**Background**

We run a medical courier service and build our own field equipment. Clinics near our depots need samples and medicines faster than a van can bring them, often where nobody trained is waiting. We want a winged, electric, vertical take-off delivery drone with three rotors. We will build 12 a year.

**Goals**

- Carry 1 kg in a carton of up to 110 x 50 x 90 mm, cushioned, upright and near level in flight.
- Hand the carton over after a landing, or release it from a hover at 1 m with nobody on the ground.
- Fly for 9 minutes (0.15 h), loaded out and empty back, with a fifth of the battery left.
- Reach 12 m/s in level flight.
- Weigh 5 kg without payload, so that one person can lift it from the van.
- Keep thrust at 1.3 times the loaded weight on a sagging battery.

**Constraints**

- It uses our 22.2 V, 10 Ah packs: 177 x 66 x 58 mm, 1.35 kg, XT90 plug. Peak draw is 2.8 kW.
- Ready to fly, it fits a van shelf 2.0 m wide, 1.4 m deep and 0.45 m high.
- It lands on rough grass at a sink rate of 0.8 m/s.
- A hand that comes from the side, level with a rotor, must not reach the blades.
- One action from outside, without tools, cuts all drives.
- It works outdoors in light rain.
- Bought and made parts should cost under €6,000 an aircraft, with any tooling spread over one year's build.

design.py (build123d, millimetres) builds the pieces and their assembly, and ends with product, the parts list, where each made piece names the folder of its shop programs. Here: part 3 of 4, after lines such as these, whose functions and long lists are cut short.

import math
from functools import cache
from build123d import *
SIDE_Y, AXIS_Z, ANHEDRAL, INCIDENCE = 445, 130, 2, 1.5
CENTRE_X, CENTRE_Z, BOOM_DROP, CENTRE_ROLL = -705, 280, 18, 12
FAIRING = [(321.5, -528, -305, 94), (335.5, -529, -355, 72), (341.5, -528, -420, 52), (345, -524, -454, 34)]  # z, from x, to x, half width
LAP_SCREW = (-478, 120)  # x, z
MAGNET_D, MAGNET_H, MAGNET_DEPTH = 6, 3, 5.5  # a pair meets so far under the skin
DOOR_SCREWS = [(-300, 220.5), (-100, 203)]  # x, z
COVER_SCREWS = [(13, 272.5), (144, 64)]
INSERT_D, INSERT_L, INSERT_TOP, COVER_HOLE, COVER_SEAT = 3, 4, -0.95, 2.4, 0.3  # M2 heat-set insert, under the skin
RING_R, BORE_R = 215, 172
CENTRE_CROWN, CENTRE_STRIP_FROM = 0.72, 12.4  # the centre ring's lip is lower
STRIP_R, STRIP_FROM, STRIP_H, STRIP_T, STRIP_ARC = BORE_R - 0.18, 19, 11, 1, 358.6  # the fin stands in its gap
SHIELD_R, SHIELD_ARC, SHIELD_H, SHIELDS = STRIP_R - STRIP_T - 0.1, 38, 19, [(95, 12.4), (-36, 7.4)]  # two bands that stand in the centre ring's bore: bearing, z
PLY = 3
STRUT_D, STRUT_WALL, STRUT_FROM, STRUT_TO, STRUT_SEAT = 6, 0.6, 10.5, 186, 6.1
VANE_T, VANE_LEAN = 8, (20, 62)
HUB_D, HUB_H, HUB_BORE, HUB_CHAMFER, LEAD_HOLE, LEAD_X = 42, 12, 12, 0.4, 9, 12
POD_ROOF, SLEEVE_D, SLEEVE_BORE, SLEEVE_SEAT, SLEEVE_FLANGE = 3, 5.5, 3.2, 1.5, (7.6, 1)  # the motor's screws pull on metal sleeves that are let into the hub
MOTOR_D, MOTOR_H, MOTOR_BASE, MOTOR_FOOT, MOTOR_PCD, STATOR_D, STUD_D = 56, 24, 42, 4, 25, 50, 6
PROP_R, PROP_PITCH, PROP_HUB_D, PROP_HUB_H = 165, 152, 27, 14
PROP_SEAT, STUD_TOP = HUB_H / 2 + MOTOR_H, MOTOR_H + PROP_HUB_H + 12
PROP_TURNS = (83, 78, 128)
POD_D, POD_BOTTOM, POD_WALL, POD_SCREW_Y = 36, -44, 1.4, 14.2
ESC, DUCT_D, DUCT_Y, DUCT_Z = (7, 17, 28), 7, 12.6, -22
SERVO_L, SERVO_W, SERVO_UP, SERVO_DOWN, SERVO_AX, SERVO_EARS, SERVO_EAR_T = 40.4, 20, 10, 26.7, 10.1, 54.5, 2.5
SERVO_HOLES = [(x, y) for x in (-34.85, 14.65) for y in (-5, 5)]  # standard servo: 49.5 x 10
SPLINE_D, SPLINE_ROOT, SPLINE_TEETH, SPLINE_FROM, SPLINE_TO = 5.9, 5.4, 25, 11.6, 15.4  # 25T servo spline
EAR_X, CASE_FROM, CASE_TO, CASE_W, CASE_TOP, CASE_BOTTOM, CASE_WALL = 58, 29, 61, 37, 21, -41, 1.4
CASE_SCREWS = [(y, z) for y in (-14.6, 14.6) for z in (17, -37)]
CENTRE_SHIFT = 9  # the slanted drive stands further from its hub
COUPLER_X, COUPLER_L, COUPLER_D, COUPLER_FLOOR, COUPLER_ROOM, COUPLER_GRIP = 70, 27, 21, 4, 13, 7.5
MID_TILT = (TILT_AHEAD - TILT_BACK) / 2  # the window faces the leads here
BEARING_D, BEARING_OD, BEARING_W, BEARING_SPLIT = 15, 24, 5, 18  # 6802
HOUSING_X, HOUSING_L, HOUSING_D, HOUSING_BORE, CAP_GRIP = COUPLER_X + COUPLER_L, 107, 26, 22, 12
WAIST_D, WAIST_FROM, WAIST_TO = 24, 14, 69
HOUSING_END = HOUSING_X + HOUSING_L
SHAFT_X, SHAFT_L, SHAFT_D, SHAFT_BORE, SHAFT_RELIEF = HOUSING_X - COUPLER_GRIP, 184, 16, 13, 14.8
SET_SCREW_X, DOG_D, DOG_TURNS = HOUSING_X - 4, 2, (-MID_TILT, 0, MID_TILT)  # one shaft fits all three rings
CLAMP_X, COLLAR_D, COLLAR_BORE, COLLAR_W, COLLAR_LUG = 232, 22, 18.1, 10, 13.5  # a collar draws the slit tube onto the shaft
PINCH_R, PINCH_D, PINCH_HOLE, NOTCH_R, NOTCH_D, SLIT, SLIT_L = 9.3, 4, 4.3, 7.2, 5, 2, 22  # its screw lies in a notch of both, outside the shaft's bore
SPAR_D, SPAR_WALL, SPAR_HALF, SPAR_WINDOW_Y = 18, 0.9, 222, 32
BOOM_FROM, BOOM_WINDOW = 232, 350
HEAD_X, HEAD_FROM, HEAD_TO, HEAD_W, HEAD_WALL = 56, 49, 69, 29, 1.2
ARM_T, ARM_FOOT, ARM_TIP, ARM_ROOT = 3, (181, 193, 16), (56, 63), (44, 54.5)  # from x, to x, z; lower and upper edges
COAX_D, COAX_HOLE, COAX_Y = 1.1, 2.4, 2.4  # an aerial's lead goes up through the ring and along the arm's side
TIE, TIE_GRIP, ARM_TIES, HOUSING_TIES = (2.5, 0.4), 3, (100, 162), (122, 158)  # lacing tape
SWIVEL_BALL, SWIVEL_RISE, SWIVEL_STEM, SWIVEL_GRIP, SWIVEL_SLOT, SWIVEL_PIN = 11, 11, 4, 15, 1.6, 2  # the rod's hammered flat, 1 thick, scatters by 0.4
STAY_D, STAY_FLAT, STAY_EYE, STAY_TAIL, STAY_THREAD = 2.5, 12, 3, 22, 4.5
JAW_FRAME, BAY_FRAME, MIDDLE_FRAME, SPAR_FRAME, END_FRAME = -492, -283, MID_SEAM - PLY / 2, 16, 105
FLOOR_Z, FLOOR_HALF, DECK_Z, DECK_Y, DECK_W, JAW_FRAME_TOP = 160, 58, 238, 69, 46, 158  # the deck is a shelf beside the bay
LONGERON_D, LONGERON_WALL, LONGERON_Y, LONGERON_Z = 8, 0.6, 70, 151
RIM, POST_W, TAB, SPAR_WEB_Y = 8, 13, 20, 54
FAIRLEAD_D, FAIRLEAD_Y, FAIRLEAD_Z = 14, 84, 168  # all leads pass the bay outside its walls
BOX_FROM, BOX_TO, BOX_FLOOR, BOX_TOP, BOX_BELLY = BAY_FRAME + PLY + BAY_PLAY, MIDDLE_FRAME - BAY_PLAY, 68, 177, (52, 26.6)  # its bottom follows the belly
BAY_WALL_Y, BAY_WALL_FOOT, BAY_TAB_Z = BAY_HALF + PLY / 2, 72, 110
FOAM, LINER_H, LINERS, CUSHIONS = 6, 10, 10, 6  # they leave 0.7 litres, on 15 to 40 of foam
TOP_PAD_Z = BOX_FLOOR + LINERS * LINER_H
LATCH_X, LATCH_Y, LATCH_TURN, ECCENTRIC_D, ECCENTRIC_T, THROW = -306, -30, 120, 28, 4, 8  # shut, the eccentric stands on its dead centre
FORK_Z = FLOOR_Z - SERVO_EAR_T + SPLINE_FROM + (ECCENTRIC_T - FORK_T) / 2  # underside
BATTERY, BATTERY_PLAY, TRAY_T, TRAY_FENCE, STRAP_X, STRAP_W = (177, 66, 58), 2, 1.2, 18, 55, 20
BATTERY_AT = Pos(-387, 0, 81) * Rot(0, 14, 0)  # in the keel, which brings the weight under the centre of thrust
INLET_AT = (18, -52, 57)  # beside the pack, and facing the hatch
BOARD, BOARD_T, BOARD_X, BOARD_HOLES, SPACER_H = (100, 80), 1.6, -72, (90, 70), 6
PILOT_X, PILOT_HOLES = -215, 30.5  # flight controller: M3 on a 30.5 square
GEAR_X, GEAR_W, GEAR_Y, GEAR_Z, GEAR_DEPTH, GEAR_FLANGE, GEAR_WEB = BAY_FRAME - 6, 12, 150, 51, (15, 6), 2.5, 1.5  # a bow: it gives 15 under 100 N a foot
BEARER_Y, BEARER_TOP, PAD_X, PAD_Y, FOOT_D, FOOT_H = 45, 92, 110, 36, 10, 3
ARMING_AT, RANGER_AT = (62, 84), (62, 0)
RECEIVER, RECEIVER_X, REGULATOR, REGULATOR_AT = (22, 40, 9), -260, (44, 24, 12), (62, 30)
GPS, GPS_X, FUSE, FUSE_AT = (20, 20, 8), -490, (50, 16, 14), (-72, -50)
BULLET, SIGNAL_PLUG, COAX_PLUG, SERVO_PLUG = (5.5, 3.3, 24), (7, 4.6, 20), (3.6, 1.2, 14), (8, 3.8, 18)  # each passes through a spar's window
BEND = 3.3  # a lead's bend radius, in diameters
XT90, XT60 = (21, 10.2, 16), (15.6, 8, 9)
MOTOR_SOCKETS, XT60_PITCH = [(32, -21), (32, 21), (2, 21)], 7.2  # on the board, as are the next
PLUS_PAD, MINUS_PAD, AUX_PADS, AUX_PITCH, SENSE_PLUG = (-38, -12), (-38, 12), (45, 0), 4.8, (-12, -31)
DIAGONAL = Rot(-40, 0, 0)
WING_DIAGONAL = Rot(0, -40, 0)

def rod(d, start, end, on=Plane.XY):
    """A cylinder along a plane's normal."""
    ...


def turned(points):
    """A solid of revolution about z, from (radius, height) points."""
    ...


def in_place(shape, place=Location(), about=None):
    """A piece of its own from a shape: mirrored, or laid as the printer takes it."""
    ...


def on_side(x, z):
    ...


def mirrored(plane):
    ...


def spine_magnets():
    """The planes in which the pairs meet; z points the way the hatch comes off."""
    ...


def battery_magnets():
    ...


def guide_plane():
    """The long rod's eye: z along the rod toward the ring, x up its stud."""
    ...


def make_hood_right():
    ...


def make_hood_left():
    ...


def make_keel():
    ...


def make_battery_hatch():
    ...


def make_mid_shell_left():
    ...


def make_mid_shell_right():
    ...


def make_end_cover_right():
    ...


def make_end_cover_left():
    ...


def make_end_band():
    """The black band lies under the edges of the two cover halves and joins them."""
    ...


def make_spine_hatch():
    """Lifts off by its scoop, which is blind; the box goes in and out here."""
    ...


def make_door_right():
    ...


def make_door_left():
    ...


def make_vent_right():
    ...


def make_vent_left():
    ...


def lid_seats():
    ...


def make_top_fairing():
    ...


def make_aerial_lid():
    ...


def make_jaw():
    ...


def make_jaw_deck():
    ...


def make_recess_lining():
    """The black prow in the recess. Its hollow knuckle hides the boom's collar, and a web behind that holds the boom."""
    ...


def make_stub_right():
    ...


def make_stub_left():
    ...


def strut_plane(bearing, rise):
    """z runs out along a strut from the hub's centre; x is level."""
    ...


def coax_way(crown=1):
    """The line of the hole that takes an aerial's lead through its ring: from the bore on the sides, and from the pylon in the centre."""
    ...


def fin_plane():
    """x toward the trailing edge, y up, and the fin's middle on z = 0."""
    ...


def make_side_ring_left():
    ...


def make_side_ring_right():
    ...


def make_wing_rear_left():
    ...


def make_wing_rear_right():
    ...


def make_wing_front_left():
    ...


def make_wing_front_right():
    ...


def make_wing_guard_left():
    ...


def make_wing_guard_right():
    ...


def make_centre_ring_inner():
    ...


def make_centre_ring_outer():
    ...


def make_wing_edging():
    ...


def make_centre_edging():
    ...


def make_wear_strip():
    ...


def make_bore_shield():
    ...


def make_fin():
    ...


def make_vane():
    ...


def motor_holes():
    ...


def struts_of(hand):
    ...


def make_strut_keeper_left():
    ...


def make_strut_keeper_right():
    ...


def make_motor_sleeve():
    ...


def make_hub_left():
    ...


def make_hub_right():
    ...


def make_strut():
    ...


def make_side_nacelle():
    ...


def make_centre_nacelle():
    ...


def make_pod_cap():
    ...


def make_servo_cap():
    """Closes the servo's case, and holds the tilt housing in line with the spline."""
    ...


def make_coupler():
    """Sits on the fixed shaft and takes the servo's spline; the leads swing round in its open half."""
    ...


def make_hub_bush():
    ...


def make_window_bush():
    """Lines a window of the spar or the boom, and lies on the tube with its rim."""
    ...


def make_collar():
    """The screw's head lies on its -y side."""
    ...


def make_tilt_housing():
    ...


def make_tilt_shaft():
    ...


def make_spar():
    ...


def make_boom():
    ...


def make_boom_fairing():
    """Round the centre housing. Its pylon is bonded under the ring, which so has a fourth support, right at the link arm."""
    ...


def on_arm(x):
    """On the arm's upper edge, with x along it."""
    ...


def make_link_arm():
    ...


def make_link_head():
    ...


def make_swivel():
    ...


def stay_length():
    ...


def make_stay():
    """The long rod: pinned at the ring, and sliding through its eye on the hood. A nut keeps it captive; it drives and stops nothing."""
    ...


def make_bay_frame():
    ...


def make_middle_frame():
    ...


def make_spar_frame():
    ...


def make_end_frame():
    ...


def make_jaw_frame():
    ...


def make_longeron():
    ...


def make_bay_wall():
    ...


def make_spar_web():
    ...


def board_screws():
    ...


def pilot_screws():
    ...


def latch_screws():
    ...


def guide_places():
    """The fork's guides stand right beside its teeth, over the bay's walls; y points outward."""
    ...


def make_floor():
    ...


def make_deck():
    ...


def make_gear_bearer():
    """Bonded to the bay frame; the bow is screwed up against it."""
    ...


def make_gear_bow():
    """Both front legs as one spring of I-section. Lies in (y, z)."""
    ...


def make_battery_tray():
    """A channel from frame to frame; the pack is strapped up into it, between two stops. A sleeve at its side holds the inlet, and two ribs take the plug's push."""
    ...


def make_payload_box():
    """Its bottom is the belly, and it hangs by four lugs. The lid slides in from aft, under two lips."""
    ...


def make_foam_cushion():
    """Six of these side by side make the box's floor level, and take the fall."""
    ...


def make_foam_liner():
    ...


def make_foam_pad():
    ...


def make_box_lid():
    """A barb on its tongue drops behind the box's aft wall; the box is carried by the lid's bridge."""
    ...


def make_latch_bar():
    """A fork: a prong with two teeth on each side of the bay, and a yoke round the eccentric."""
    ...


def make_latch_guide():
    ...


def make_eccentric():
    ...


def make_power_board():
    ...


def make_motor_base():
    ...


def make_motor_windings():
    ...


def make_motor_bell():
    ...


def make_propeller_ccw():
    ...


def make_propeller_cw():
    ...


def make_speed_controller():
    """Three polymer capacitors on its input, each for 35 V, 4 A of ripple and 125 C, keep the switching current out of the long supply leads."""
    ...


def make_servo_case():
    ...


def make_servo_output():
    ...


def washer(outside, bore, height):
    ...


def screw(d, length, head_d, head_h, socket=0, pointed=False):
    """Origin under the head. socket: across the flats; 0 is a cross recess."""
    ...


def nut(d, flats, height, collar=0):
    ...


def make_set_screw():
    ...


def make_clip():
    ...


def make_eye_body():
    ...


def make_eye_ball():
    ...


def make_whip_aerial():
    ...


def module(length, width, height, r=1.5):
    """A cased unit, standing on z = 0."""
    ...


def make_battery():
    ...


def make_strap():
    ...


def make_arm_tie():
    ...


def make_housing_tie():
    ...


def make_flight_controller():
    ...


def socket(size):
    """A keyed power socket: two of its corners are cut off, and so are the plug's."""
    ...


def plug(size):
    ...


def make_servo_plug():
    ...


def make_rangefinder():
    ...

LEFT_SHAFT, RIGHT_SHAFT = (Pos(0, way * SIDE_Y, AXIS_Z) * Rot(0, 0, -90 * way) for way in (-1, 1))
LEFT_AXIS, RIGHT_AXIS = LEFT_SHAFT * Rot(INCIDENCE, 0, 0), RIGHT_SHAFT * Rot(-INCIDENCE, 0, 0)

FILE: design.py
BOOM = Pos(CENTRE_X, 0, CENTRE_Z) * Rot(0, BOOM_DROP, 0)
CENTRE_AXIS = BOOM * Rot(CENTRE_ROLL, 0, 0)
LEFT, RIGHT, CENTRE = LEFT_AXIS * Rot(0, -ANHEDRAL, 0), RIGHT_AXIS * Rot(0, -ANHEDRAL, 0), CENTRE_AXIS * Rot(0, -BOOM_DROP, 0)
UNITS, HANDS, SIDES, NAMES = [LEFT, RIGHT, CENTRE], (1, -1, 1), (-1, 1, 0), ("left", "right", "centre")
HUBS, KEEPERS, PROPELLERS = ([f"{name} left-1", f"{name} right-1", f"{name} left-2"] for name in ("Hub", "Strut keeper", "Propeller"))
DRIVES = [LEFT_AXIS, RIGHT_AXIS, CENTRE_AXIS * Pos(CENTRE_SHIFT, 0, 0)]
SHAFTS = [LEFT_SHAFT, RIGHT_SHAFT, BOOM * Pos(CENTRE_SHIFT, 0, 0)]
COUPLERS = [shaft * Rot(way * MID_TILT, 0, 0) for shaft, way in zip(SHAFTS, SIDES)]
NOTCHES = [shaft * Rot(turn, 0, 0) for shaft, turn in zip(SHAFTS, (-90, 90, 0))]  # z points to the notch: ahead on the spar, up on the boom
COLLARS = [place * Plane((CLAMP_X, 0, 0), x_dir=(0, 0, 1), z_dir=(way, 0, 0)).location for place, way in zip(NOTCHES, (1, -1, -1))]
PINCH_SCREWS = [collar * Pos(PINCH_R, -COLLAR_D / 2, 0) * Rot(90, 0, 0) for collar in COLLARS]
SWIVEL_CENTRE = (LEFT * Pos(HEAD_X, 0, HEAD_TO + SWIVEL_RISE)).position
LATCH = Pos(LATCH_X, LATCH_Y, FLOOR_Z - SERVO_EAR_T)
FLIP = Rot(180, 0, 0)
SERVO_CORES = ("brown", "red", "orange")
FLOOR_TOP, DECK_TOP = FLOOR_Z + PLY, DECK_Z + PLY
BOARD_TOP, PILOT_TOP = FLOOR_TOP + SPACER_H + BOARD_T, DECK_TOP + SPACER_H + BOARD_T


def on_axis(x):
    """z runs along a drive's axis from x, and x points up."""
    return Plane((x, 0, 0), x_dir=(0, 0, 1), z_dir=(1, 0, 0)).location


def both_sides(plane):
    return [mirrored(plane).location, plane.location]


def linkage():
    """The places of the swivel, the long rod and its eye."""
    eye = guide_plane()
    up = Plane(LEFT).z_dir
    swivel = Plane(SWIVEL_CENTRE - up * SWIVEL_RISE, x_dir=up * eye.z_dir.dot(up) - eye.z_dir, z_dir=up)
    stay = Plane(SWIVEL_CENTRE + eye.z_dir * STAY_EYE, x_dir=swivel.y_dir, z_dir=-eye.z_dir)
    return swivel.location, stay.location, eye.location


def cover_screws():
    """Four each for the doors and the end cover, two for the jaw's lap and two for the aerial's lid."""
    return [*[place for p in (*DOOR_SCREWS, *COVER_SCREWS, LAP_SCREW) for place in both_sides(on_side(*p))], *[on.location for on in lid_seats()]]


def magnet_seats():
    """Four under the spine's hatch, then four over the battery's."""
    return [place for seat in (*spine_magnets(), *battery_magnets()) for place in both_sides(seat)]


def point(place, *p):
    return (place * Pos(*p)).position


def toward(place, *way):
    return point(place, *way) - place.position


def copies(name, *numbers):
    return [f"{name}-{n}" for n in numbers]


def share(name, k, each):
    """The copies of a piece that belong to unit k."""
    return copies(name, *range(each * k + 1, each * k + each + 1))


def put(names, way, travel, place=Location(), **more):
    return {"put": [names] if isinstance(names, str) else names, "from": toward(place, *way), "travel": travel, **more}


def group(name, first, *steps):
    return {"group": name, "steps": [{"put": [first] if isinstance(first, str) else first}, *steps]}


def run(body, place, *points):
    return [(body, point(place, *p)) for p in points]


def in_frame(*points):
    return [("frame", Vector(p)) for p in points]


def lead(d, colour, corners):
    """A cable along corners of (body, point), each of them rounded."""
    ways = [(b - a).normalized() for (_, a), (_, b) in zip(corners, corners[1:])]
    radius, through = BEND * d, [[*corners[0], ways[0]]]
    for (body, p), a, b in zip(corners[1:], ways, ways[1:]):
        half = math.radians(a.get_angle(b)) / 2
        middle = [[body, p + (b - a) * (radius * (1 - math.cos(half)) / math.sin(2 * half)), (a + b).normalized()]] if half > 0.4 else []
        reach = max(radius * math.tan(half), 0.5)
        through += [[body, p - a * reach, a], *middle, [body, p + b * reach, b]]
    return {"d": d, "finish": f"{colour} rubber", "through": [*through, [*corners[-1], ways[-1]]]}


def beside(corners, offset):
    """The corners of a lead that starts at that offset, and keeps its place in a bundle."""
    ways, out = [(b - a).normalized() for (_, a), (_, b) in zip(corners, corners[1:])], [(corners[0][0], corners[0][1] + offset)]
    for (body, p), a, b in zip(corners[1:], ways, [*ways[1:], ways[-1]]):
        out.append((body, out[-1][1] + a * ((p - out[-1][1]).dot(a + b) / a.dot(a + b))))
    return out


def from_shaft(k, y, z, *onward):
    """From that place in a shaft's bore, out through the window of the spar or the boom, and on."""
    side = SIDES[k]
    if side:
        trunk = in_frame((0, side * (SPAR_WINDOW_Y + 13), AXIS_Z), (-17, side * 26, AXIS_Z), (-14, side * 21, FLOOR_Z + 4))
    else:
        trunk = [*run("frame", BOOM, (BOOM_WINDOW - 11, 0, 0), (BOOM_WINDOW + 22, 0, 34)), *in_frame((BAY_FRAME - 14, FAIRLEAD_Y, FAIRLEAD_Z), (-262, FAIRLEAD_Y, FAIRLEAD_Z))]
    return beside([*run("frame", SHAFTS[k], (SHAFT_X + SHAFT_L - 10, 0, 0)), *trunk], toward(SHAFTS[k], 0, y, z)) + in_frame(*onward)


def plug_places(k):
    """Where the leads of a ring part, under the spine's hatch or behind the right door: plus, minus, signals and aerial. z runs away from the ring."""
    if SIDES[k]:
        return [Pos(x, SIDES[k] * 21 + y, 190) for x, y in ((-14, XT60_PITCH / 2), (-14, -XT60_PITCH / 2), (-4, 2 * SIDES[k]), (-4, 9 * SIDES[k]))]
    return [Pos(-230, FAIRLEAD_Y + y, FAIRLEAD_Z + z) * on_axis(0) for y, z in ((XT60_PITCH / 2, -1), (-XT60_PITCH / 2, -1), (-2, 7), (5, 7))]

def through_plug(place):
    return [point(place, 0, 0, -8), point(place, 0, 0, BULLET[2] + 16)]


def parted_lead(d, colour, corners, place, length):
    """Two leads that end in the halves of the plug pair at that place."""
    before, _ = through_plug(place)
    n = min(range(len(corners)), key=lambda n: (corners[n][1] - before).length)
    contact = in_frame(corners[n][1] + point(place, 0, 0, length / 2) - before)
    return [lead(d, colour, corners[:n + 1] + contact), lead(d, colour, contact + corners[n + 1:])]


def supply_lead(k, way):
    """One pole, from a speed controller to the board's outlet. It turns with the ring as far as the coupler, and takes the tilt as a twist along the shaft."""
    ring, (u, v), s = f"{NAMES[k]} ring", MOTOR_SOCKETS[k], -way
    x, y, top = BOARD_X + u, v + way * XT60_PITCH / 2, BOARD_TOP + XT60[2] + 8
    plug = plug_places(k)[way < 0]
    before, behind = through_plug(plug)
    onward = [(x, y, behind.Z)] if SIDES[k] else [(MIDDLE_FRAME + 16, behind.Y, behind.Z), (x - 28, y + 14, top + 26), (x, y, top + 26)]
    pod = run(ring, UNITS[k], (ESC[0] / 2, 5 * s, DUCT_Z - 2), (13, DUCT_Y * s, DUCT_Z - 1), (37, DUCT_Y * s, DUCT_Z - 1))
    cap = run(ring, DRIVES[k], (CASE_FROM + 18, 13.3 * s, -23 + 6 * (k == 2)), (COUPLER_X, 13.3 * s, -25), (COUPLER_X + 10, 4 * s, -18), (COUPLER_X + 14, 1.7 * s, -1.2),
              (HOUSING_X + 6, 1.7 * s, -1.2))
    trunk = from_shaft(k, 1.7 * s, -1.2, before, *[behind] * bool(SIDES[k]), *onward, (x, y, top))
    return parted_lead(3.2, "red" if way > 0 else "black", [*pod, *cap, *trunk], plug, BULLET[2])


def to_pilot(y, *corners):
    return [*corners, (PILOT_X + 30, DECK_Y + y, PILOT_TOP + 3), (PILOT_X + 11, DECK_Y + y, PILOT_TOP + 3)]


def signal_leads(k):
    """Three cores to the servo and one to the speed controller, in one plug."""
    ring, y, plug = f"{NAMES[k]} ring", 5 * k - 12, plug_places(k)[2]
    before, behind = through_plug(plug)
    way = [(*tuple(behind)[:2], PILOT_TOP), (-70, DECK_Y + y, PILOT_TOP + 3)] if SIDES[k] else [(-166, behind.Y, behind.Z), (-166, DECK_Y + y, PILOT_TOP + 3)]
    trunk = from_shaft(k, 0.9, 2, before, *to_pilot(y, *way))
    servo = run(ring, DRIVES[k], (HOUSING_X + 6, 1.55, 1.9), (COUPLER_X + 7.5, 1.55, 1.9), (COUPLER_X + 7, 3, -12.6), (COUPLER_X + 2, 13.4, -10), (CASE_TO + 3, 13.4, -4),
                (CASE_FROM + 6, 13.4, -4), (CASE_FROM + 6.3, 12.4, 16), (CASE_FROM + 6.3, 0, 16), (CASE_FROM + 6.3, 0, SERVO_AX))
    throttle = [*run(ring, DRIVES[k], (HOUSING_X + 6, -0.3, 1.9), (COUPLER_X + 7, -0.3, 1.9), (COUPLER_X + 6.5, -2, -13.4), (COUPLER_X, -13.4, -14),
                     (CASE_FROM + 18, -13.3, -17 + 6 * (k == 2))),
                *run(ring, UNITS[k], (37, -DUCT_Y, DUCT_Z + 1.9), (13, -DUCT_Y, DUCT_Z + 1.9), (ESC[0] / 2, -6, DUCT_Z + 3))]
    cores = [(1.1, colour, beside(servo, toward(DRIVES[k], 0, u - 1.55, v - 1.9)), (u, v)) for colour, (u, v) in zip(SERVO_CORES, ((1, 1.6), (2.1, 1.6), (1.55, 2.55)))]
    return [half for d, colour, in_ring, (u, v) in (*cores, (1.3, "white", throttle, (-0.3, 1.9)))
            for half in parted_lead(d, colour, [*in_ring[::-1], *beside(trunk, toward(SHAFTS[k], 0, u - 0.9, v - 2))], plug, SIGNAL_PLUG[2])]


def aerial_lead(k):
    """From a whip aerial along the link arm's side, down through the ring, along the housing and into the servo's cap; then to the receiver."""
    ring, way, y, side = f"{NAMES[k]} ring", coax_way(1 if SIDES[k] else CENTRE_CROWN), DECK_Y + 6 * k, ARM_T / 2 + COAX_D / 2 + 0.05
    plug = plug_places(k)[3]
    before, behind = through_plug(plug)
    tied = [(x, side, on_arm(x).position.Y - TIE_GRIP / 2) for x in (HEAD_X + 30, sum(ARM_FOOT[:2]) / 2 - 1)]
    arm = run(ring, UNITS[k], (HEAD_X, 0, HEAD_TO - SWIVEL_GRIP), (HEAD_X, 0, HEAD_FROM + 1), (HEAD_X, 9.5, HEAD_FROM + 1), (HEAD_X + 7, 2 * COAX_Y, sum(ARM_TIP) / 2),
              (HEAD_X + 19, 2 * COAX_Y, sum(ARM_TIP) / 2), *tied, (tied[1][0], COAX_Y, ARM_ROOT[0]), way.origin)
    waist = WAIST_D / 2 + COAX_D / 2 + 0.05
    cap = run(ring, DRIVES[k], (HOUSING_TIES[1] + 3 if SIDES[k] else 150, 0, waist), (HOUSING_X + CAP_GRIP + 5, 0, waist), (HOUSING_X + CAP_GRIP, 0, 15.6), (COUPLER_X + 2, 0, 27),
              (COUPLER_X + 2, 0, 15), (COUPLER_X + 4, -13, 8), (COUPLER_X + 8, -13, -7), (COUPLER_X + 9, -4.5, -12), (COUPLER_X + 9, -2.4, 1.7), (HOUSING_X + 6, -2.4, 1.7))
    onward = [(*tuple(behind)[:2], PILOT_TOP + 10), (-70, y, PILOT_TOP + 12)] if SIDES[k] else [(-160, behind.Y, behind.Z), (-160, y - 2, PILOT_TOP + 12)]
    trunk = from_shaft(k, -2.4, 1.7, before, *onward, (RECEIVER_X, y, PILOT_TOP + 12), (RECEIVER_X, y, DECK_TOP + RECEIVER[2]))
    return parted_lead(COAX_D, "black", [*arm, *cap, *trunk], plug, COAX_PLUG[2])


def unit_cables(k):
    """All leads of one ring."""
    cables = [*supply_lead(k, 1), *supply_lead(k, -1), *signal_leads(k)]
    for n, colour in enumerate(("black", "yellow", "red")):
        x, y, _ = Vector(1.8, 0).rotate(Axis.Z, 120 * n)
        phase = [(ESC[0] / 2, 2.4 * y, POD_BOTTOM + ESC[2] - 8), (LEAD_X + x, y, POD_BOTTOM + ESC[2] + 1), (LEAD_X + 0.4 + x, y, HUB_H / 2 + MOTOR_FOOT + 0.6)]
        cables.append(lead(3, colour, run(f"{NAMES[k]} ring", UNITS[k], *phase)))
    return cables + aerial_lead(k) if k else cables


def fuselage_cables():
    wire = lambda d, colour, *points: lead(d, colour, in_frame(*points))
    (x, y, z), pack = INLET_AT, lambda *p: point(BATTERY_AT, *p)
    past_bay = lambda way: [pack(x - 5.5 * way, y, z), pack(x - 5.5 * way, y, z + 19), *[(u, -FAIRLEAD_Y - 2.7 * way, FAIRLEAD_Z) for u in (BAY_FRAME - 17, MIDDLE_FRAME + 16)]]
    arming = [point(on_side(*ARMING_AT).location, 5.5 * way, 0, depth) for way in (1, -1) for depth in (1 - XT90[2], -20 - XT90[2])]
    plus, minus, aux, sense = ((BOARD_X + u, v) for u, v in (PLUS_PAD, MINUS_PAD, AUX_PADS, SENSE_PLUG))
    regulator, fuse = REGULATOR_AT[0] - REGULATOR[0] / 2, [(FUSE_AT[0] + way * FUSE[0] / 2, FUSE_AT[1], FLOOR_TOP + 6) for way in (-1, 1)]
    poles, high = ((1, "red"), (-1, "black")), PILOT_TOP + 3
    latch = in_frame(point(LATCH, SERVO_AX, 0, 4 - SERVO_DOWN), (BAY_FRAME - 6, LATCH_Y, FLOOR_Z + 1.5 - SERVO_DOWN), (BAY_FRAME - 6, -12, 127), (BAY_FRAME - 6, FLOOR_HALF + 6, 127),
                     (BAY_FRAME - 6, FLOOR_HALF + 6, high + 5), (RECEIVER_X + 14, DECK_Y - 10, high + 3), (PILOT_X - 20, DECK_Y - 10, high), (PILOT_X - 11, DECK_Y - 10, high))
    return [*[wire(5, colour, pack(76, -BATTERY[1] / 2, 13 - 3 * way), pack(76, y, 13 - 3 * way), pack(x - 5.5 * way, y, 13 - 3 * way), pack(x - 5.5 * way, y, z - XT90[2] - 8))
              for way, colour in poles],
            wire(5, "red", *past_bay(1), (fuse[0][0] - 16, *fuse[0][1:]), fuse[0]),
            wire(5, "red", fuse[1], (36, FUSE_AT[1], FLOOR_TOP + 6), (70, -28, FLOOR_TOP + 9), (70, -14, 116), arming[1], arming[0]),
            wire(5, "red", arming[2], arming[3], (54, -10, 108), (54, -36, BOARD_TOP + 26), (-70, -38, BOARD_TOP + 30), (*plus, BOARD_TOP + 30), (*plus, BOARD_TOP)),
            wire(5, "black", *past_bay(-1), (minus[0] - 14, -30, BOARD_TOP + 38), (*minus, BOARD_TOP + 38), (*minus, BOARD_TOP)),
            *[wire(2, colour, (aux[0], AUX_PITCH / 2 * way, BOARD_TOP), (aux[0], AUX_PITCH / 2 * way, BOARD_TOP + 9), (8, AUX_PITCH / 2 * way, BOARD_TOP + 7),
                   (regulator - 16, REGULATOR_AT[1] + 2 * way, FLOOR_TOP + 6), (regulator, REGULATOR_AT[1] + 2 * way, FLOOR_TOP + 6)) for way, colour in poles],
            *[wire(2.8, colour, *to_pilot(13 + 1.5 * way, (regulator, REGULATOR_AT[1] + 8 + 1.5 * way, FLOOR_TOP + 6), (regulator - 14, REGULATOR_AT[1] + 8 + 1.5 * way, FLOOR_TOP + 6),
                                          (-100, DECK_Y + 13 + 1.5 * way, high))) for way, colour in poles],
            wire(2.6, "black", *to_pilot(4, (*sense, BOARD_TOP + 5), (*sense, BOARD_TOP + 56), (-112, DECK_Y + 4, high))),
            *[lead(1.1, colour, beside(latch, Vector(0, 0.65, 0).rotate(Axis.X, 120 * n))) for n, colour in enumerate(SERVO_CORES)],
            wire(2, "black", (RECEIVER_X + RECEIVER[0] / 2, DECK_Y, DECK_TOP + 5), (RECEIVER_X + 16, DECK_Y, DECK_TOP + 5), (PILOT_X - 18, DECK_Y, high), (PILOT_X - 11, DECK_Y, high)),
            wire(2.6, "black", (GPS_X + 7, 0, FAIRING[-1][0] - 1 - GPS[2]), (GPS_X + 7, 0, 326), (-400, 0, 318), (-300, DECK_Y, 276), (PILOT_X - 22, DECK_Y + 9, high),
                 (PILOT_X - 11, DECK_Y + 9, high)),
            wire(2, "black", *to_pilot(-16, (RANGER_AT[0], -6, 20.8), (RANGER_AT[0], -6, 40), (RANGER_AT[0] + 22, -6, 110), (RANGER_AT[0] + 22, -6, 196), (-90, DECK_Y - 16, high)))]


def ties(k):
    return [*share("Arm tie", k - 1, 2), *copies("Housing tie", 1, 2) * (k == 1)] if k else []


def ring_steps(k):
    """One ring with its drive, rotor and link head, built on the bench."""
    n, side, unit, drive = k + 1, NAMES[k], UNITS[k], DRIVES[k]
    one = lambda *names: [f"{name}-{n}" for name in names]
    nacelle, hub = "Centre nacelle-1" if k == 2 else f"Side nacelle-{n}", HUBS[k]
    inner, outer = share("Bearing inner ring", k, 2), share("Bearing outer ring", k, 2)
    ways = [unit * strut_plane(*s).location for s in struts_of(HANDS[k])]
    struts, vanes = share("Strut", k, 3), share("Vane", k, 2)
    steps = [group(f"{side} case", nacelle, put(one("Servo case", "Servo output"), (1, 0, 0), 45, drive),
                   put(copies("Case screw", *range(4 * k + 1, 4 * k + 5)), (1, 0, 0), 12, drive), put(one("Servo plug"), (1, 0, 0), 30, drive)),
             group(f"{side} drive", f"Tilt shaft-{n}",
                   put([inner[1], outer[1]], (-1, 0, 0), 125, drive), put(one("Tilt housing"), (-1, 0, 0), 125, drive), put([inner[0], outer[0]], (-1, 0, 0), 16, drive),
                   put(one("Coupler"), (-1, 0, 0), 10, drive), *[put(name, (0, way, 0), 6, COUPLERS[k]) for name, way in zip(share("Set screw", k, 2), (-1, 1))],
                   put(one("Servo cap"), (-1, 0, 0), 40, drive), put(f"@{side} case", (-1, 0, 0), 20, drive),
                   put(copies("Case screw", *range(4 * k + 13, 4 * k + 17)), (1, 0, 0), 12, drive),
                   *[put("Boom fairing-1", (1, 0, 0), 190, drive)] * (k == 2)),
             *[group(f"{side} strut {j}", struts[j], put(vanes[j - 1], (0, 0, -1), 165, ways[j])) for j in (1, 2)],
             group(f"{side} pod", f"Pod cap-{n}", put(one("Speed controller"), (0, 0, 1), 10, unit))]
    crown = [put("Swivel-1", (0, 0, 1), 20, unit), {"put": ["Swivel clip-1"],
                                                    "path": [toward(linkage()[0], -5.5, 0, 0), toward(unit, 0, 0, -10)]}] if k == 0 else [put(f"Whip aerial-{k}",
            (0, 0, 1), 20, unit)]
    steps.append(group(f"{side} head", f"Link head-{n}", put(one("Link arm"), (1, 0, 0), 12, unit), *crown))
    laid_in = [{"put": [name], "path": [toward(way, 0, 0, BORE_R - STRUT_TO - 1), toward(unit, 0, 0, 160)]}
               for name, way in zip((struts[0], f"@{side} strut 1", f"@{side} strut 2"), ways)]
    if k < 2:
        shell = [f"Wing rear {side}-1", put(f"Wing front {side}-1", (0, HANDS[k], 0), 12, unit), put(f"Wing guard {side}-1", (0, 0, 1), 60, unit),
                 put(one("Fin"), (1, 0, 0), 30, unit), put(f"Side ring {side}-1", (1, 0, 0), 30, unit),
                 put(one("Wing edging"), (0, 0, 1), 160, unit),
                 {"put": [f"@{side} drive"], "path": [toward(drive, -125, 0, 0), toward(unit, 0, 0, -110)]}, put(hub, (0, 0, 1), 160, unit), *laid_in]
    else:
        shell = ["Centre ring outer-1", put("Centre ring inner-1", (1, 0, 0), 30, unit), put("Centre edging-1", (0, 0, 1), 60, unit),
                 *laid_in, put(hub, (0, 0, -1), 60, unit), put(f"@{side} drive", (0, 0, -1), 80, unit)]
    steps.append(group(f"{side} unit", *shell, put(one("Wear strip"), (0, 0, 1), 140, unit), put(one("Hub bush"), (0, 0, 1), 14, unit),
                       *[put(name, (0, 0, 1), 140, unit) for name in copies("Bore shield", 1, 2) * (k == 2)], put(KEEPERS[k], (0, 0, 1), 14, unit),
                       put(one("Motor base", "Motor windings", "Motor bell"), (0, 0, 1), 150, unit), put(share("Motor sleeve", k, 4), (0, 0, -1), 60, unit),
                       put(share("Motor screw", k, 4), (0, 0, -1), 60, unit),
                       put(f"@{side} pod", (0, 0, -1), 50, unit), put(share("Small screw", k, 2), (0, 0, -1), 12, unit),
                       put(PROPELLERS[k], (0, 0, 1), 130, unit, **({"turn": {"at": unit.position, "axis": toward(unit, 0, 0, 1), "angle": -40}} if k < 2 else {})),
                       put(one("Propeller washer"), (0, 0, 1), 12, unit), put(one("Propeller nut"), (0, 0, 1), 12, unit), put(f"@{side} head", (0, 0, 1), 40, unit),
                       *[{"put": ties(k), "in_place": "tied"}] * (k > 0)))
    return steps


def ring_joins(k):
    n, side = k + 1, NAMES[k]
    hub, struts, carrier = HUBS[k], share("Strut", k, 3), "Boom-1" if k == 2 else "Spar-1"
    inner, outer = (f"Side ring {side}-1", f"Wing rear {side}-1") if k < 2 else ("Centre ring inner-1", "Centre ring outer-1")
    glued = [(inner, outer), *[(hub, s) for s in struts], *zip(struts, (inner, outer, outer)), *zip(struts[1:], share("Vane", k, 2)), (f"Wear strip-{n}", inner),
             (f"Wear strip-{n}", outer),
             (f"Link arm-{n}", inner), (f"Link arm-{n}", f"Link head-{n}"), (f"Servo cap-{n}", f"Tilt housing-{n}"),
             (f"Hub bush-{n}", hub), (KEEPERS[k], hub)]
    glued += [(f"Coupler-{n}", f"Tilt shaft-{n}")]  # retaining compound takes up the dog screws' play
    glued += [(f"Collar-{n}", carrier)]  # epoxy on the sixth of its bore opposite the slit, cured with the screw in the notch: it stays in line when the screw is out
    glued += [(f"Speed controller-{n}", f"Pod cap-{n}")]  # adhesive tape
    glued += [*[(s, f"Coupler-{n}") for s in share("Set screw", k, 2)], *[(s, f"Motor base-{n}") for s in share("Motor screw", k, 4)]]  # thread locker
    if k < 2:
        front = f"Wing front {side}-1"
        glued += [(front, outer), (front, inner), (front, f"Wing guard {side}-1"), (f"Fin-{n}", inner), (f"Fin-{n}", outer), (f"Tilt housing-{n}", inner),
                  *[(f"Wing edging-{n}", rim) for rim in (inner, outer, front)]]
    else:
        glued += [("Centre edging-1", inner), ("Centre edging-1", outer), ("Boom fairing-1", "Tilt housing-3"), ("Boom fairing-1", inner),
                  *[(shield, "Wear strip-3") for shield in copies("Bore shield", 1, 2)]]
    glued += [(f"Whip aerial-{k}", f"Link head-{n}")] * (k > 0)
    pressed = [*[(b, f"Tilt shaft-{n}") for b in share("Bearing inner ring", k, 2)], *[(b, f"Tilt housing-{n}") for b in share("Bearing outer ring", k, 2)]]
    tied = [(tie, f"Link arm-{n}" if tie.startswith("Arm") else f"Tilt housing-{n}") for tie in ties(k)]
    clamped = [(f"Collar-{n}", carrier), (f"Tilt shaft-{n}", carrier)]
    return [[*pair, kind] for kind, pairs in (("glue", glued), ("press", pressed), ("tie", tied), ("clamp", clamped)) for pair in pairs]


def ring_copies(k):
    """All that tilts with ring k, but for its rotor and swivel."""
    side = NAMES[k]
    own = [*[f"{name} {side}-1" for name in ("Side ring", "Wing rear", "Wing front", "Wing guard")],
           *[f"{name}-{k + 1}" for name in ("Wing edging", "Fin", "Side nacelle")]] if k < 2 else \
          ["Centre ring inner-1", "Centre ring outer-1", "Centre edging-1", "Centre nacelle-1", "Boom fairing-1", *copies("Bore shield", 1, 2)]
    counts = {"Strut": 3, "Vane": 2, "Motor screw": 4, "Motor sleeve": 4, "Bearing outer ring": 2, "Case screw": 4,
              **dict.fromkeys(("Wear strip", "Hub bush", "Pod cap", "Speed controller", "Motor base", "Motor windings", "Servo case", "Servo cap", "Tilt housing",
                               "Servo plug", "Link arm", "Link head"), 1)}
    return [*own, HUBS[k], KEEPERS[k], *ties(k), *[f"Whip aerial-{k}"] * (k > 0), *[c for name, each in counts.items() for c in share(name, k, each)], *share("Case screw", k + 3, 4),
            *share("Small screw", k, 2)]


if __name__ == "__main__":
    flat, slant = WING_DIAGONAL.inverse(), DIAGONAL.inverse()
    swivel, stay, eye = linkage()
    seats = cover_screws()
    arming = on_side(*ARMING_AT).offset(1 - XT90[2]).location
    inlet = BATTERY_AT * Pos(INLET_AT) * FLIP
    magnets = magnet_seats()
    spar = Plane((0, -SPAR_HALF, AXIS_Z), x_dir=(-1, 0, 0), z_dir=(0, 1, 0)).location
    windows = [*[spar * Pos(0, 0, SPAR_HALF + way * SPAR_WINDOW_Y) for way in (-1, 1)], BOOM * on_axis(BOOM_WINDOW)]
    bow_screws = [Pos(GEAR_X, way * BEARER_Y, GEAR_Z - GEAR_DEPTH[0]) * FLIP for way in (-1, 1)]
    outlets = [Pos(BOARD_X + x, y, BOARD_TOP) * Rot(0, 0, -90) for x, y in MOTOR_SOCKETS]  # an XT60's cut corners are on its minus side
    props = [u * Pos(0, 0, PROP_SEAT) * Rot(0, 0, turn) for u, turn in zip(UNITS, PROP_TURNS)]
    motors = [u * Pos(0, 0, HUB_H / 2) for u in UNITS]
    bearings = [s * on_axis(x) for s in SHAFTS for x in (HOUSING_X, HOUSING_END - BEARING_W)]
    servos = [[*[d * on_axis(EAR_X) for d in frames], LATCH] for frames in (DRIVES, COUPLERS)]
    boards = [(x, y, z) for z, spots in ((FLOOR_TOP, board_screws()), (DECK_TOP, pilot_screws())) for x, y in spots]

    def several(piece, places):
        return [place * piece for place in places]

    assembly = Compound(children=[
        Plane.YZ.offset(BAY_FRAME).location * make_bay_frame(),  # Bay frame-1
        Plane.YZ.offset(MIDDLE_FRAME).location * make_middle_frame(),  # Middle frame-1
        Plane.YZ.offset(SPAR_FRAME).location * make_spar_frame(),  # Spar frame-1
        Plane.YZ.offset(END_FRAME).location * make_end_frame(),  # End frame-1
        Plane.YZ.offset(JAW_FRAME).location * make_jaw_frame(),  # Jaw frame-1
        *several(make_longeron(), [Pos(0, way * LONGERON_Y, LONGERON_Z) * on_axis(BAY_FRAME - 2) for way in (-1, 1)]),  # Longeron
        *several(make_bay_wall(), [Plane.XZ.offset(way * BAY_WALL_Y - PLY / 2).location for way in (1, -1)]),  # Bay wall
        *several(make_spar_web(), [Plane.XZ.offset(way * SPAR_WEB_Y - PLY / 2).location for way in (1, -1)]),  # Spar web
        Pos(0, 0, FLOOR_Z) * make_floor(),  # Floor-1
        Pos(0, 0, DECK_Z) * make_deck(),  # Deck-1
        spar * make_spar(),  # Spar-1
        *several(make_window_bush(), windows),  # Window bush
        BOOM * on_axis(BOOM_FROM) * make_boom(),  # Boom-1
        *several(make_gear_bearer(), [Pos(0, -2 * BEARER_Y, 0), Location()]),  # Gear bearer
        *several(in_place(washer(5, 4, 8), Pos(0, 0, -8)), [place * Pos(0, 0, -GEAR_DEPTH[0]) for place in bow_screws]),  # Gear insert
        Plane.YZ.offset(GEAR_X - GEAR_W / 2).location * make_gear_bow(),  # Gear bow-1
        *several(washer(9, 4.3, 0.8), bow_screws),  # Gear washer
        *several(screw(4, 25, 7.6, 2.2, 2.5), [place * Pos(0, 0, 0.8) for place in bow_screws]),  # Gear screw
        *several(in_place(turned([(0, -FOOT_H), (FOOT_D / 2 - 0.8, -FOOT_H), (FOOT_D / 2, 0), (0, 0)])), [Pos(x, way * y, FOOT_H) for x, y in ((GEAR_X, GEAR_Y), (PAD_X, PAD_Y)) for way in (-1, 1)]),  # Foot

        make_hood_left(),  # Hood left-1
        make_hood_right(),  # Hood right-1
        make_keel(),  # Keel-1
        make_battery_hatch(),  # Battery hatch-1
        make_mid_shell_left(),  # Mid shell left-1
        make_mid_shell_right(),  # Mid shell right-1
        make_end_cover_left(),  # End cover left-1
        make_end_cover_right(),  # End cover right-1
        make_end_band(),  # End band-1
        make_spine_hatch(),  # Spine hatch-1
        make_door_left(),  # Door left-1
        make_door_right(),  # Door right-1
        make_vent_left(),  # Vent left-1
        make_vent_right(),  # Vent right-1
        make_top_fairing(),  # Top fairing-1
        make_aerial_lid(),  # Aerial lid-1
        make_jaw(),  # Jaw-1
        make_jaw_deck(),  # Jaw deck-1
        make_recess_lining(),  # Recess lining-1
        flat * make_stub_left(),  # Stub left-1
        flat * make_stub_right(),  # Stub right-1

        LEFT * slant * make_side_ring_left(),  # Side ring left-1
        LEFT * flat * make_wing_rear_left(),  # Wing rear left-1
        LEFT * flat * make_wing_front_left(),  # Wing front left-1
        LEFT * make_wing_guard_left(),  # Wing guard left-1
        RIGHT * slant * make_side_ring_right(),  # Side ring right-1
        RIGHT * flat * make_wing_rear_right(),  # Wing rear right-1
        RIGHT * flat * make_wing_front_right(),  # Wing front right-1
        RIGHT * make_wing_guard_right(),  # Wing guard right-1
        CENTRE * slant * make_centre_ring_inner(),  # Centre ring inner-1
        CENTRE * slant * make_centre_ring_outer(),  # Centre ring outer-1
        *several(make_wing_edging(), [LEFT, RIGHT * FLIP]),  # Wing edging
        CENTRE * make_centre_edging(),  # Centre edging-1
        *several(make_wear_strip(), [u * Pos(0, 0, z) * Rot(0, 0, gap + 180 - STRIP_ARC / 2) for u, gap, z in zip(UNITS, (-90, 90, 0), (STRIP_FROM, STRIP_FROM, CENTRE_STRIP_FROM))]),  # Wear strip
        *several(make_bore_shield(), [CENTRE * Pos(0, 0, z) * Rot(0, 0, bearing) for bearing, z in SHIELDS]),  # Bore shield
        *several(make_fin(), [u * fin_plane().offset(-PLY / 2).location for u in (LEFT, RIGHT * Rot(0, 0, 180))]),  # Fin
        *several(make_strut(), [u * strut_plane(*s).offset(STRUT_FROM).location for u, hand in zip(UNITS, HANDS) for s in struts_of(hand)]),  # Strut
        *several(make_vane(), [u * strut_plane(*s).location * Rot(0, 0, hand * lean) for u, hand in zip(UNITS, HANDS) for s, lean in zip(struts_of(hand)[1:], VANE_LEAN)]),  # Vane

        *several(make_hub_left(), [LEFT, CENTRE]),  # Hub left
        RIGHT * make_hub_right(),  # Hub right-1
        *several(make_strut_keeper_left(), [LEFT, CENTRE]),  # Strut keeper left
        RIGHT * make_strut_keeper_right(),  # Strut keeper right-1
        *several(make_hub_bush(), [u * Pos(LEAD_X, 0, 0.3 - HUB_H / 2) for u in UNITS]),  # Hub bush
        *several(make_motor_base(), motors),  # Motor base
        *several(make_motor_windings(), motors),  # Motor windings
        *several(make_motor_bell(), motors),  # Motor bell
        *several(make_motor_sleeve(), [u * Pos(p.X, p.Y, -HUB_H / 2 - POD_ROOF) for u in UNITS for p in motor_holes()]),  # Motor sleeve
        *several(screw(3, 20, 5.5, 3, 2.5), [u * Pos(p.X, p.Y, -HUB_H / 2 - POD_ROOF - SLEEVE_FLANGE[1]) * FLIP for u in UNITS for p in motor_holes()]),  # Motor screw
        *several(make_propeller_ccw(), props[::2]),  # Propeller left
        props[1] * make_propeller_cw(),  # Propeller right-1
        *several(washer(18, 6.4, 1.6), [p * Pos(0, 0, PROP_HUB_H) for p in props]),  # Propeller washer
        *several(nut(STUD_D, 10, 5.2, 1.8), [p * Pos(0, 0, PROP_HUB_H + 1.6) for p in props]),  # Propeller nut
        *several(make_side_nacelle(), [LEFT, RIGHT]),  # Side nacelle
        CENTRE * make_centre_nacelle(),  # Centre nacelle-1
        *several(make_pod_cap(), [u * Pos(0, 0, POD_BOTTOM) for u in UNITS]),  # Pod cap
        *several(make_speed_controller(), [u * Pos(0, 0, POD_BOTTOM) for u in UNITS]),  # Speed controller

        *several(make_servo_case(), servos[0]),  # Servo case
        *several(make_servo_output(), servos[1]),  # Servo output
        *several(make_servo_cap(), DRIVES),  # Servo cap
        *several(screw(2.9, 9.5, 5.5, 2.4, pointed=True), [*[s * Pos(x, y, SERVO_EAR_T) for s in servos[0][:3] for x, y in SERVO_HOLES], *[d * on_axis(CASE_TO + 2.5) * Pos(z, y) for d in DRIVES for y, z in CASE_SCREWS]]),  # Case screw
        *several(make_coupler(), [s * on_axis(COUPLER_X) for s in COUPLERS]),  # Coupler
        *several(make_set_screw(), [s * Pos(SET_SCREW_X, 0, 0) * Rot(turn, 0, 0) * Pos(0, 0, COUPLER_D / 2) for s in COUPLERS for turn in (90, -90)]),  # Set screw
        *several(make_tilt_shaft(), [s * on_axis(SHAFT_X) for s in NOTCHES]),  # Tilt shaft
        *several(make_tilt_housing(), [d * on_axis(HOUSING_X) for d in DRIVES]),  # Tilt housing
        *several(washer(BEARING_SPLIT - 0.1, BEARING_D, BEARING_W), bearings),  # Bearing inner ring
        *several(washer(BEARING_OD, BEARING_SPLIT, BEARING_W), bearings),  # Bearing outer ring
        *several(make_collar(), COLLARS),  # Collar
        *several(screw(PINCH_D, 25, 7, 4, 3), PINCH_SCREWS),  # Pinch screw
        *several(washer(*BULLET), [place for k in range(3) for place in plug_places(k)[:2]]),  # Bullet connector
        *several(washer(*SIGNAL_PLUG), [plug_places(k)[2] for k in range(3)]),  # Signal plug
        *several(washer(*COAX_PLUG), [plug_places(k)[3] for k in (1, 2)]),  # Aerial plug
        *several(make_servo_plug(), [d * Pos(0, 13.4, -4) * on_axis(CASE_FROM + 12) for d in DRIVES]),  # Servo plug
        DRIVES[2] * make_boom_fairing(),  # Boom fairing-1

        *several(make_link_arm(), [u * Plane.XZ.offset(-ARM_T / 2).location for u in UNITS]),  # Link arm
        *several(make_link_head(), UNITS),  # Link head
        *several(make_whip_aerial(), [u * Pos(HEAD_X, 0, HEAD_TO) for u in (RIGHT, CENTRE)]),  # Whip aerial
        *several(make_arm_tie(), [u * Plane.XZ.location * on_arm(x) * Rot(0, 90, 0) for u in (RIGHT, CENTRE) for x in ARM_TIES]),  # Arm tie
        *several(make_housing_tie(), [DRIVES[1] * Plane.YZ.offset(x).location for x in HOUSING_TIES]),  # Housing tie
        swivel * make_swivel(),  # Swivel-1
        swivel * Pos(0, 0, -SWIVEL_GRIP - 0.7) * make_clip(),  # Swivel clip-1
        swivel * Pos(0, 5, SWIVEL_RISE) * Rot(90, 0, 0) * in_place(rod(SWIVEL_PIN, 0, 10)),  # Swivel pin-1
        stay * make_stay(),  # Stay-1
        stay * Pos(0, 0, stay_length() - 3.2) * nut(STAY_D, 5, 2),  # Stay nut-1
        eye * make_eye_body(),  # Eye-1
        eye * make_eye_ball(),  # Eye ball-1

        Pos(BOARD_X, 0, BOARD_TOP - BOARD_T) * make_power_board(),  # Power board-1
        Pos(PILOT_X, DECK_Y, PILOT_TOP - BOARD_T) * make_flight_controller(),  # Flight controller-1
        *several(washer(6, 3.2, SPACER_H), [Pos(p) for p in boards]),  # Spacer
        *several(screw(3, 16, 5.7, 1.65, 2), [Pos(x, y, z + SPACER_H + BOARD_T) for x, y, z in boards]),  # Board screw
        *several(nut(3, 5.5, 2.4, 1.6), [*[Pos(x, y, z - PLY) * FLIP for x, y, z in boards], *[Pos(x, y, FLOOR_TOP) for x, y in latch_screws()]]),  # Lock nut
        *several(socket(XT60), outlets),  # Motor socket
        *several(plug(XT60), [p * Pos(0, 0, XT60[2]) for p in outlets]),  # Motor plug
        *several(socket(XT90), [inlet, arming]),  # Main socket
        inlet * Pos(0, 0, XT90[2]) * plug(XT90),  # Battery plug-1
        arming * Pos(0, 0, XT90[2]) * plug(XT90),  # Arming plug-1
        Pos(RECEIVER_X, DECK_Y, DECK_TOP) * module(*RECEIVER),  # Receiver-1
        Pos(*REGULATOR_AT, FLOOR_TOP) * module(*REGULATOR),  # Servo regulator-1
        Pos(*FUSE_AT, FLOOR_TOP) * module(*FUSE),  # Main fuse-1

        Pos(GPS_X, 0, FAIRING[-1][0] - 1 - GPS[2]) * module(*GPS),  # Positioning receiver-1
        Pos(*RANGER_AT, 6.4) * make_rangefinder(),  # Rangefinder-1
        make_battery_tray(),  # Battery tray-1
        BATTERY_AT * make_battery(),  # Battery-1
        *several(make_strap(), [BATTERY_AT * Plane.YZ.offset(way * STRAP_X).location for way in (-1, 1)]),  # Battery strap

        *several(screw(3, 10, 5.7, 1.65, 2), [LATCH * Pos(x, y, 0) * FLIP for x, y in SERVO_HOLES]),  # Latch screw
        LATCH * Pos(0, 0, SPLINE_FROM) * make_eccentric(),  # Eccentric-1
        LATCH * Pos(0, 0, SPLINE_FROM + ECCENTRIC_T) * washer(9, 3.2, 0.8),  # Horn washer-1
        LATCH * Pos(0, 0, SPLINE_FROM + ECCENTRIC_T + 0.8) * screw(3, 6, 5.7, 1.65, 2),  # Horn screw-1
        Pos(0, 0, FORK_Z) * make_latch_bar(),  # Latch bar-1
        *several(make_latch_guide(), guide_places()),  # Latch guide
        make_payload_box(),  # Payload box-1
        *several(make_foam_cushion(), [Plane.XZ.offset((n - CUSHIONS / 2) * LINER_H).location for n in range(CUSHIONS)]),  # Foam cushion
        *several(make_foam_liner(), [Pos(0, 0, BOX_FLOOR + n * LINER_H) for n in range(LINERS)]),  # Foam liner
        Pos(0, 0, TOP_PAD_Z) * make_foam_pad(),  # Foam pad-1
        make_box_lid(),  # Box lid-1
        *several(screw(2.2, 9.5, 4.2, 1.8, pointed=True), [u * Pos(0, way * POD_SCREW_Y, POD_BOTTOM - 1.6) * FLIP for u in UNITS for way in (1, -1)]),  # Small screw
        *several(in_place(washer(INSERT_D, 2, INSERT_L), Pos(0, 0, -INSERT_L)), [seat * Pos(0, 0, INSERT_TOP) for seat in seats]),  # Cover insert
        *several(screw(2, 6, 4, 1.6), [seat * Pos(0, 0, COVER_SEAT) for seat in seats]),  # Cover screw
        *several(in_place(rod(MAGNET_D, 0, MAGNET_H)), [seat * Pos(0, 0, z) for z in (-MAGNET_H, 0) for seat in magnets]),  # Magnet
    ])

    WHITE, BLACK, ORANGE, ALU = "#f3f3ef paint", "#1d1d1f paint", "#f8490f paint", "aluminium 6061-T6"
    MOTOR, SERVO, EYE = "brushless outrunner motor 5010, 540 KV, 930 W, 42 A, stud M6", "digital standard servo 7.4 V, 3.2 N m, 4 A, metal gears, 270 deg", "miniature ball eye, bore 2.6, stud 3"
    pairs = lambda *names: [f"{name} {side}" for name in names for side in NAMES[:2]]
    made = {("PA12", WHITE): [*pairs("Hood", "Mid shell", "End cover", "Door", "Side ring", "Wing rear", "Wing front"), "Keel", "Battery hatch", "Top fairing",
                              "Aerial lid", "Jaw", "Centre ring inner", "Centre ring outer", "Payload box", "Box lid"],
            ("PA12", BLACK): [*pairs("Vent", "Stub", "Wing guard"), "End band", "Spine hatch", "Jaw deck", "Recess lining", "Vane", "Side nacelle", "Centre nacelle",
                              "Pod cap", "Servo cap", "Boom fairing", "Link head", "Gear bearer", "Gear bow"],
            ("PA12", "white plastic"): ["Battery tray", "Hub bush", "Window bush", "Latch guide", *pairs("Strut keeper")],
            ("plywood", "birch"): ["Bay frame", "Middle frame", "Spar frame", "End frame", "Jaw frame", "Bay wall", "Spar web", "Floor", "Deck"],
            ("plywood", ORANGE): ["Fin"],
            ("ABS", "black plastic"): ["Wear strip", "Wing edging", "Centre edging"],
            ("ABS", "#f8490f plastic"): ["Bore shield"],
            ("acetal (POM)", "white plastic"): ["Eccentric"],
            ("foam", "light grey plastic"): ["Foam pad", "Foam liner", "Foam cushion"],
            (ALU, "aluminium"): ["Longeron", "Boom", "Coupler", "Tilt housing", "Latch bar", "Collar", "Motor sleeve"],
            (ALU, "black anodised"): [*pairs("Hub"), "Strut", "Link arm"],
            ("aluminium 7075-T6", "aluminium"): ["Tilt shaft", "Spar"],
            ("stainless steel 303", "stainless steel"): ["Swivel"],
            ("stainless steel 304", "stainless steel"): ["Stay"],
            ("FR4", "green plastic"): ["Power board"]}
    pieces = {name: {"folder": name.lower().replace(" ", "_"), "material": material, "finish": finish} for (material, finish), names in made.items() for name in names}
    thread = lambda male, d, pitch, start, end: {"male": male, "d": d, "pitch": pitch, "from": start, "to": end}
    unit = lambda name, material, finish, grams, **more: {"bought": name, "material": material, "finish": finish, "grams": grams, **more}
    pieces["Stay"]["threads"] = [thread(True, STAY_D, 0.45, (0, 0, stay_length()), (0, 0, stay_length() - STAY_THREAD))]
    pieces |= {name: {"bought": size} for name, size in {
        "Foot": "FOOT 10x3", "Motor screw": "ISO4762 M3x20", "Propeller nut": "ISO7040 M6", "Case screw": "TAPPING 2.9x9.5", "Pinch screw": "ISO4762 M4x25",
        "Small screw": "TAPPING 2.2x9.5", "Cover screw": "ISO7045 M2x6", "Cover insert": "INSERT M2x4", "Magnet": "MAGNET 6x3",
        "Gear screw": "ISO7380 M4x25", "Gear washer": "ISO7089 M4", "Gear insert": "INSERT M4x8",
        "Bearing inner ring": "BEARING 6802", "Bearing outer ring": "BEARING 6802", "Swivel clip": "DIN6799 3.2", "Stay nut": "ISO4032 M2.5",
        "Board screw": "ISO7380 M3x16", "Latch screw": "ISO7380 M3x10", "Horn screw": "ISO7380 M3x6", "Lock nut": "ISO10511 M3"}.items()}
    pieces |= {
        "Motor base": unit(MOTOR, "aluminium 7075", "black anodised", 20, threads=[thread(False, 3, 0.5, p, p + Vector(0, 0, MOTOR_FOOT)) for p in motor_holes()]),
        "Motor windings": unit(MOTOR, "copper on silicon steel", "copper", 77),
        "Motor bell": unit(MOTOR, "aluminium and steel", "#3f9a1e paint", 73, threads=[thread(True, STUD_D, 1, (0, 0, STUD_TOP), (0, 0, MOTOR_H + PROP_HUB_H - 2))]),
        "Set screw": unit("set screw with short dog point ISO4028 M3x4", "alloy steel", "blackened steel", 0.15, threads=[thread(True, 3, 0.5, (0, 0, -3), (0, 0, 0))]),
        "Swivel pin": unit("grooved pin ISO8745 2x10, hardened, 2.15 over its grooves", "alloy steel", "zinc steel", 0.25),
        "Bullet connector": unit("bullet connector pair 4 mm, 60 A, sleeved; plus and minus face opposite ways", "brass", "black rubber", 2.5),
        "Signal plug": unit("round plug pair, 4 poles, keyed, 5 A", "PA6", "black plastic", 2),
        "Aerial plug": unit("MMCX coaxial plug pair", "brass", "brass", 0.8),
        "Servo plug": unit("servo plug pair, 3 poles, keyed", "PA6", "black plastic", 0.8),
        **dict.fromkeys(("Arm tie", "Housing tie"), unit("waxed lacing tape 2.5 x 0.4, 220 N", "fabric", "black fabric", 0.1, flexible=True)),
        "Main fuse": unit("MIDI fuse 125 A 32 V in an in-line holder", "PA6", "black plastic", 18),
        "Propeller left": unit("carbon propeller 13 x 6 inch, counter-clockwise", "carbon fibre", "#222224 plastic", 26),
        "Propeller right": unit("carbon propeller 13 x 6 inch, clockwise", "carbon fibre", "#222224 plastic", 26),
        "Propeller washer": unit("large or penny washer ISO7093 M6, 18 x 1.6, zinc steel", "mild steel", "zinc steel", 2.8),
        "Horn washer": unit("large or penny washer ISO7093 M3, 9 x 0.8, zinc steel", "mild steel", "zinc steel", 0.4),
        "Spacer": unit("round spacer M3 x 6, bore 3.2, outside 6, nylon", "pa6", "natural white nylon", 0.14),
        "Speed controller": unit("brushless speed controller 50 A, 6 cells, with three 470 uF polymer input capacitors", "FR4", "black plastic", 16.5),
        "Servo case": unit(SERVO, "pa6, glass-filled", "black plastic", 63.8),
        "Servo output": unit(SERVO, "brass", "brass", 1.2, threads=[thread(False, 3, 0.5, (0, 0, SPLINE_TO), (0, 0, SPLINE_TO - 6))]),
        "Eye": unit(EYE, "stainless steel", "stainless steel", 2),
        "Eye ball": unit(EYE, "stainless steel", "stainless steel", 0.7),
        "Whip aerial": unit("whip aerial 2.4 GHz on a ball base", "brass", "chrome", 7),
        "Flight controller": unit("flight controller 5 V 1.5 W with its inertial unit on a built-in damping mount (50 Hz or less), barometer and 8 outputs, 30.5 square", "FR4", "black plastic", 16),
        "Receiver": unit("radio receiver 2.4 GHz, 5 V 0.5 W", "ABS", "black plastic", 10),
        "Servo regulator": unit("step-down converter for servos, 22.2 V in, 7.4 V 20 A out", "aluminium", "black anodised", 32),
        "Positioning receiver": unit("satellite positioning receiver with compass, 5 V 0.2 W", "FR4", "grey plastic", 9),
        "Rangefinder": unit("laser rangefinder 12 m, 5 V 0.5 W", "ABS", "black plastic", 8),
        "Motor socket": unit("XT60 board socket, 60 A", "PA6", "yellow plastic", 3.5),
        "Motor plug": unit("XT60 plug, 60 A", "PA6", "yellow plastic", 3.5),
        "Main socket": unit("XT90 socket, 90 A, 180 A peak", "PA6", "yellow plastic", 7),
        "Battery plug": unit("XT90 plug, 90 A, 180 A peak", "PA6", "yellow plastic", 7),
        "Arming plug": unit("XT90-S anti-spark loop key, 90 A, 180 A peak", "PA6", "red plastic", 9),
        "Battery": unit("lithium polymer battery pack 6S 22.2 V 10 Ah, 150 A, with protection and thermistor", "lithium polymer", "#2b3f6b plastic", 1350),
        "Battery strap": unit("hook and loop strap 20 x 300", "fabric", "black fabric", 6, flexible=True)}

    lining = [*share("Foam cushion", 0, CUSHIONS), *share("Foam liner", 0, LINERS)]
    holders = [*[f"{name} {side}-1" for name in ("Hood", "Mid shell") for side in NAMES[:2]], *["Keel-1"] * 4]
    frames = ["Bay frame-1", "Middle frame-1", "Spar frame-1", "End frame-1"]
    glued = [*[(frame, other) for frame in frames for other in ("Longeron-1", "Longeron-2", "Floor-1")],
             *[(frame, other) for frame in frames[:2] for other in ("Bay wall-1", "Bay wall-2", "Deck-1")],
             *[(web, other) for web in copies("Spar web", 1, 2) for other in ("Spar frame-1", "Spar-1", "Floor-1")], ("Boom-1", "Bay frame-1"), ("Boom-1", "Recess lining-1"),
             *[(f"{name} left-1", f"{name} right-1") for name in ("Hood", "Mid shell")], *[("Keel-1", other) for other in (*frames[:2], "Recess lining-1", "Jaw-1")],
             ("Jaw-1", "Jaw frame-1"), ("Jaw-1", "Jaw deck-1"), ("Hood left-1", "Eye-1"),
             ("Battery tray-1", "Bay frame-1"), ("Battery tray-1", "Jaw frame-1"), *zip(share("Window bush", 0, 3), ("Spar-1", "Spar-1", "Boom-1")),
             *[(guide, "Floor-1") for guide in share("Latch guide", 0, 4)], ("Main socket-1", "Battery tray-1"), ("Main socket-2", "Mid shell right-1"), ("Rangefinder-1", "Mid shell right-1"),
             *[(foam, "Payload box-1") for foam in lining], *zip(share("Magnet", 0, 16), [*holders, *["Spine hatch-1"] * 4, *["Battery hatch-1"] * 4])]
    glued += [("Servo regulator-1", "Floor-1"), ("Main fuse-1", "Floor-1"), ("Receiver-1", "Deck-1"), ("Positioning receiver-1", "Aerial lid-1")]  # adhesive tape
    glued += [("Stay-1", "Stay nut-1"), ("Horn screw-1", "Servo output-4")]  # thread locker
    for n, side in zip((1, 2), NAMES):
        hood, mid = f"Hood {side}-1", f"Mid shell {side}-1"
        glued += [*[(hood, other) for other in (*frames[:2], "Recess lining-1")], *[(mid, frame) for frame in frames[1:]], (hood, f"Vent {side}-1"), (hood, "Top fairing-1"),
                  *[(f"Stub {side}-1", other) for other in ("Keel-1", mid)], (f"End cover {side}-1", "End band-1"), (f"Gear bearer-{n}", "Bay frame-1"),
                  ("Gear bow-1", f"Foot-{n}"), (mid, f"Foot-{n + 2}")]
    plugged = [*zip(share("Motor socket", 0, 3), share("Motor plug", 0, 3)), ("Main socket-1", "Battery plug-1"), ("Main socket-2", "Arming plug-1")]  # sprung contacts
    bosses = [*[f"{name} {side}-1" for name in ("Hood", "Mid shell", "Mid shell", "Mid shell") for side in NAMES[:2]], *["Jaw-1"] * 2, *["Top fairing-1"] * 2]
    inserts = [f"Cover insert-{n + 1}" for n in range(len(seats))]
    strapped = [(strap, other) for strap in copies("Battery strap", 1, 2) for other in ("Battery-1", "Battery tray-1")]  # hook and loop
    rotors = [[f"Motor bell-{k + 1}", PROPELLERS[k], f"Propeller washer-{k + 1}", f"Propeller nut-{k + 1}"] for k in range(3)]
    swings = ("left tilt", "right tilt", "centre roll")
    up, down, ahead, aft, port, starboard = (0, 0, 1), (0, 0, -1), (-1, 0, 0), (1, 0, 0), (0, -1, 0), (0, 1, 0)
    box_middle = ((BOX_FROM + BOX_TO) / 2, 0, (BOX_FLOOR + TOP_PAD_Z) / 2)
    sides = list(zip((1, 2), NAMES, (port, starboard)))

    product = {
        "name": "Medical delivery tri-rotor",
        "yearly": 12,
        "pieces": pieces,
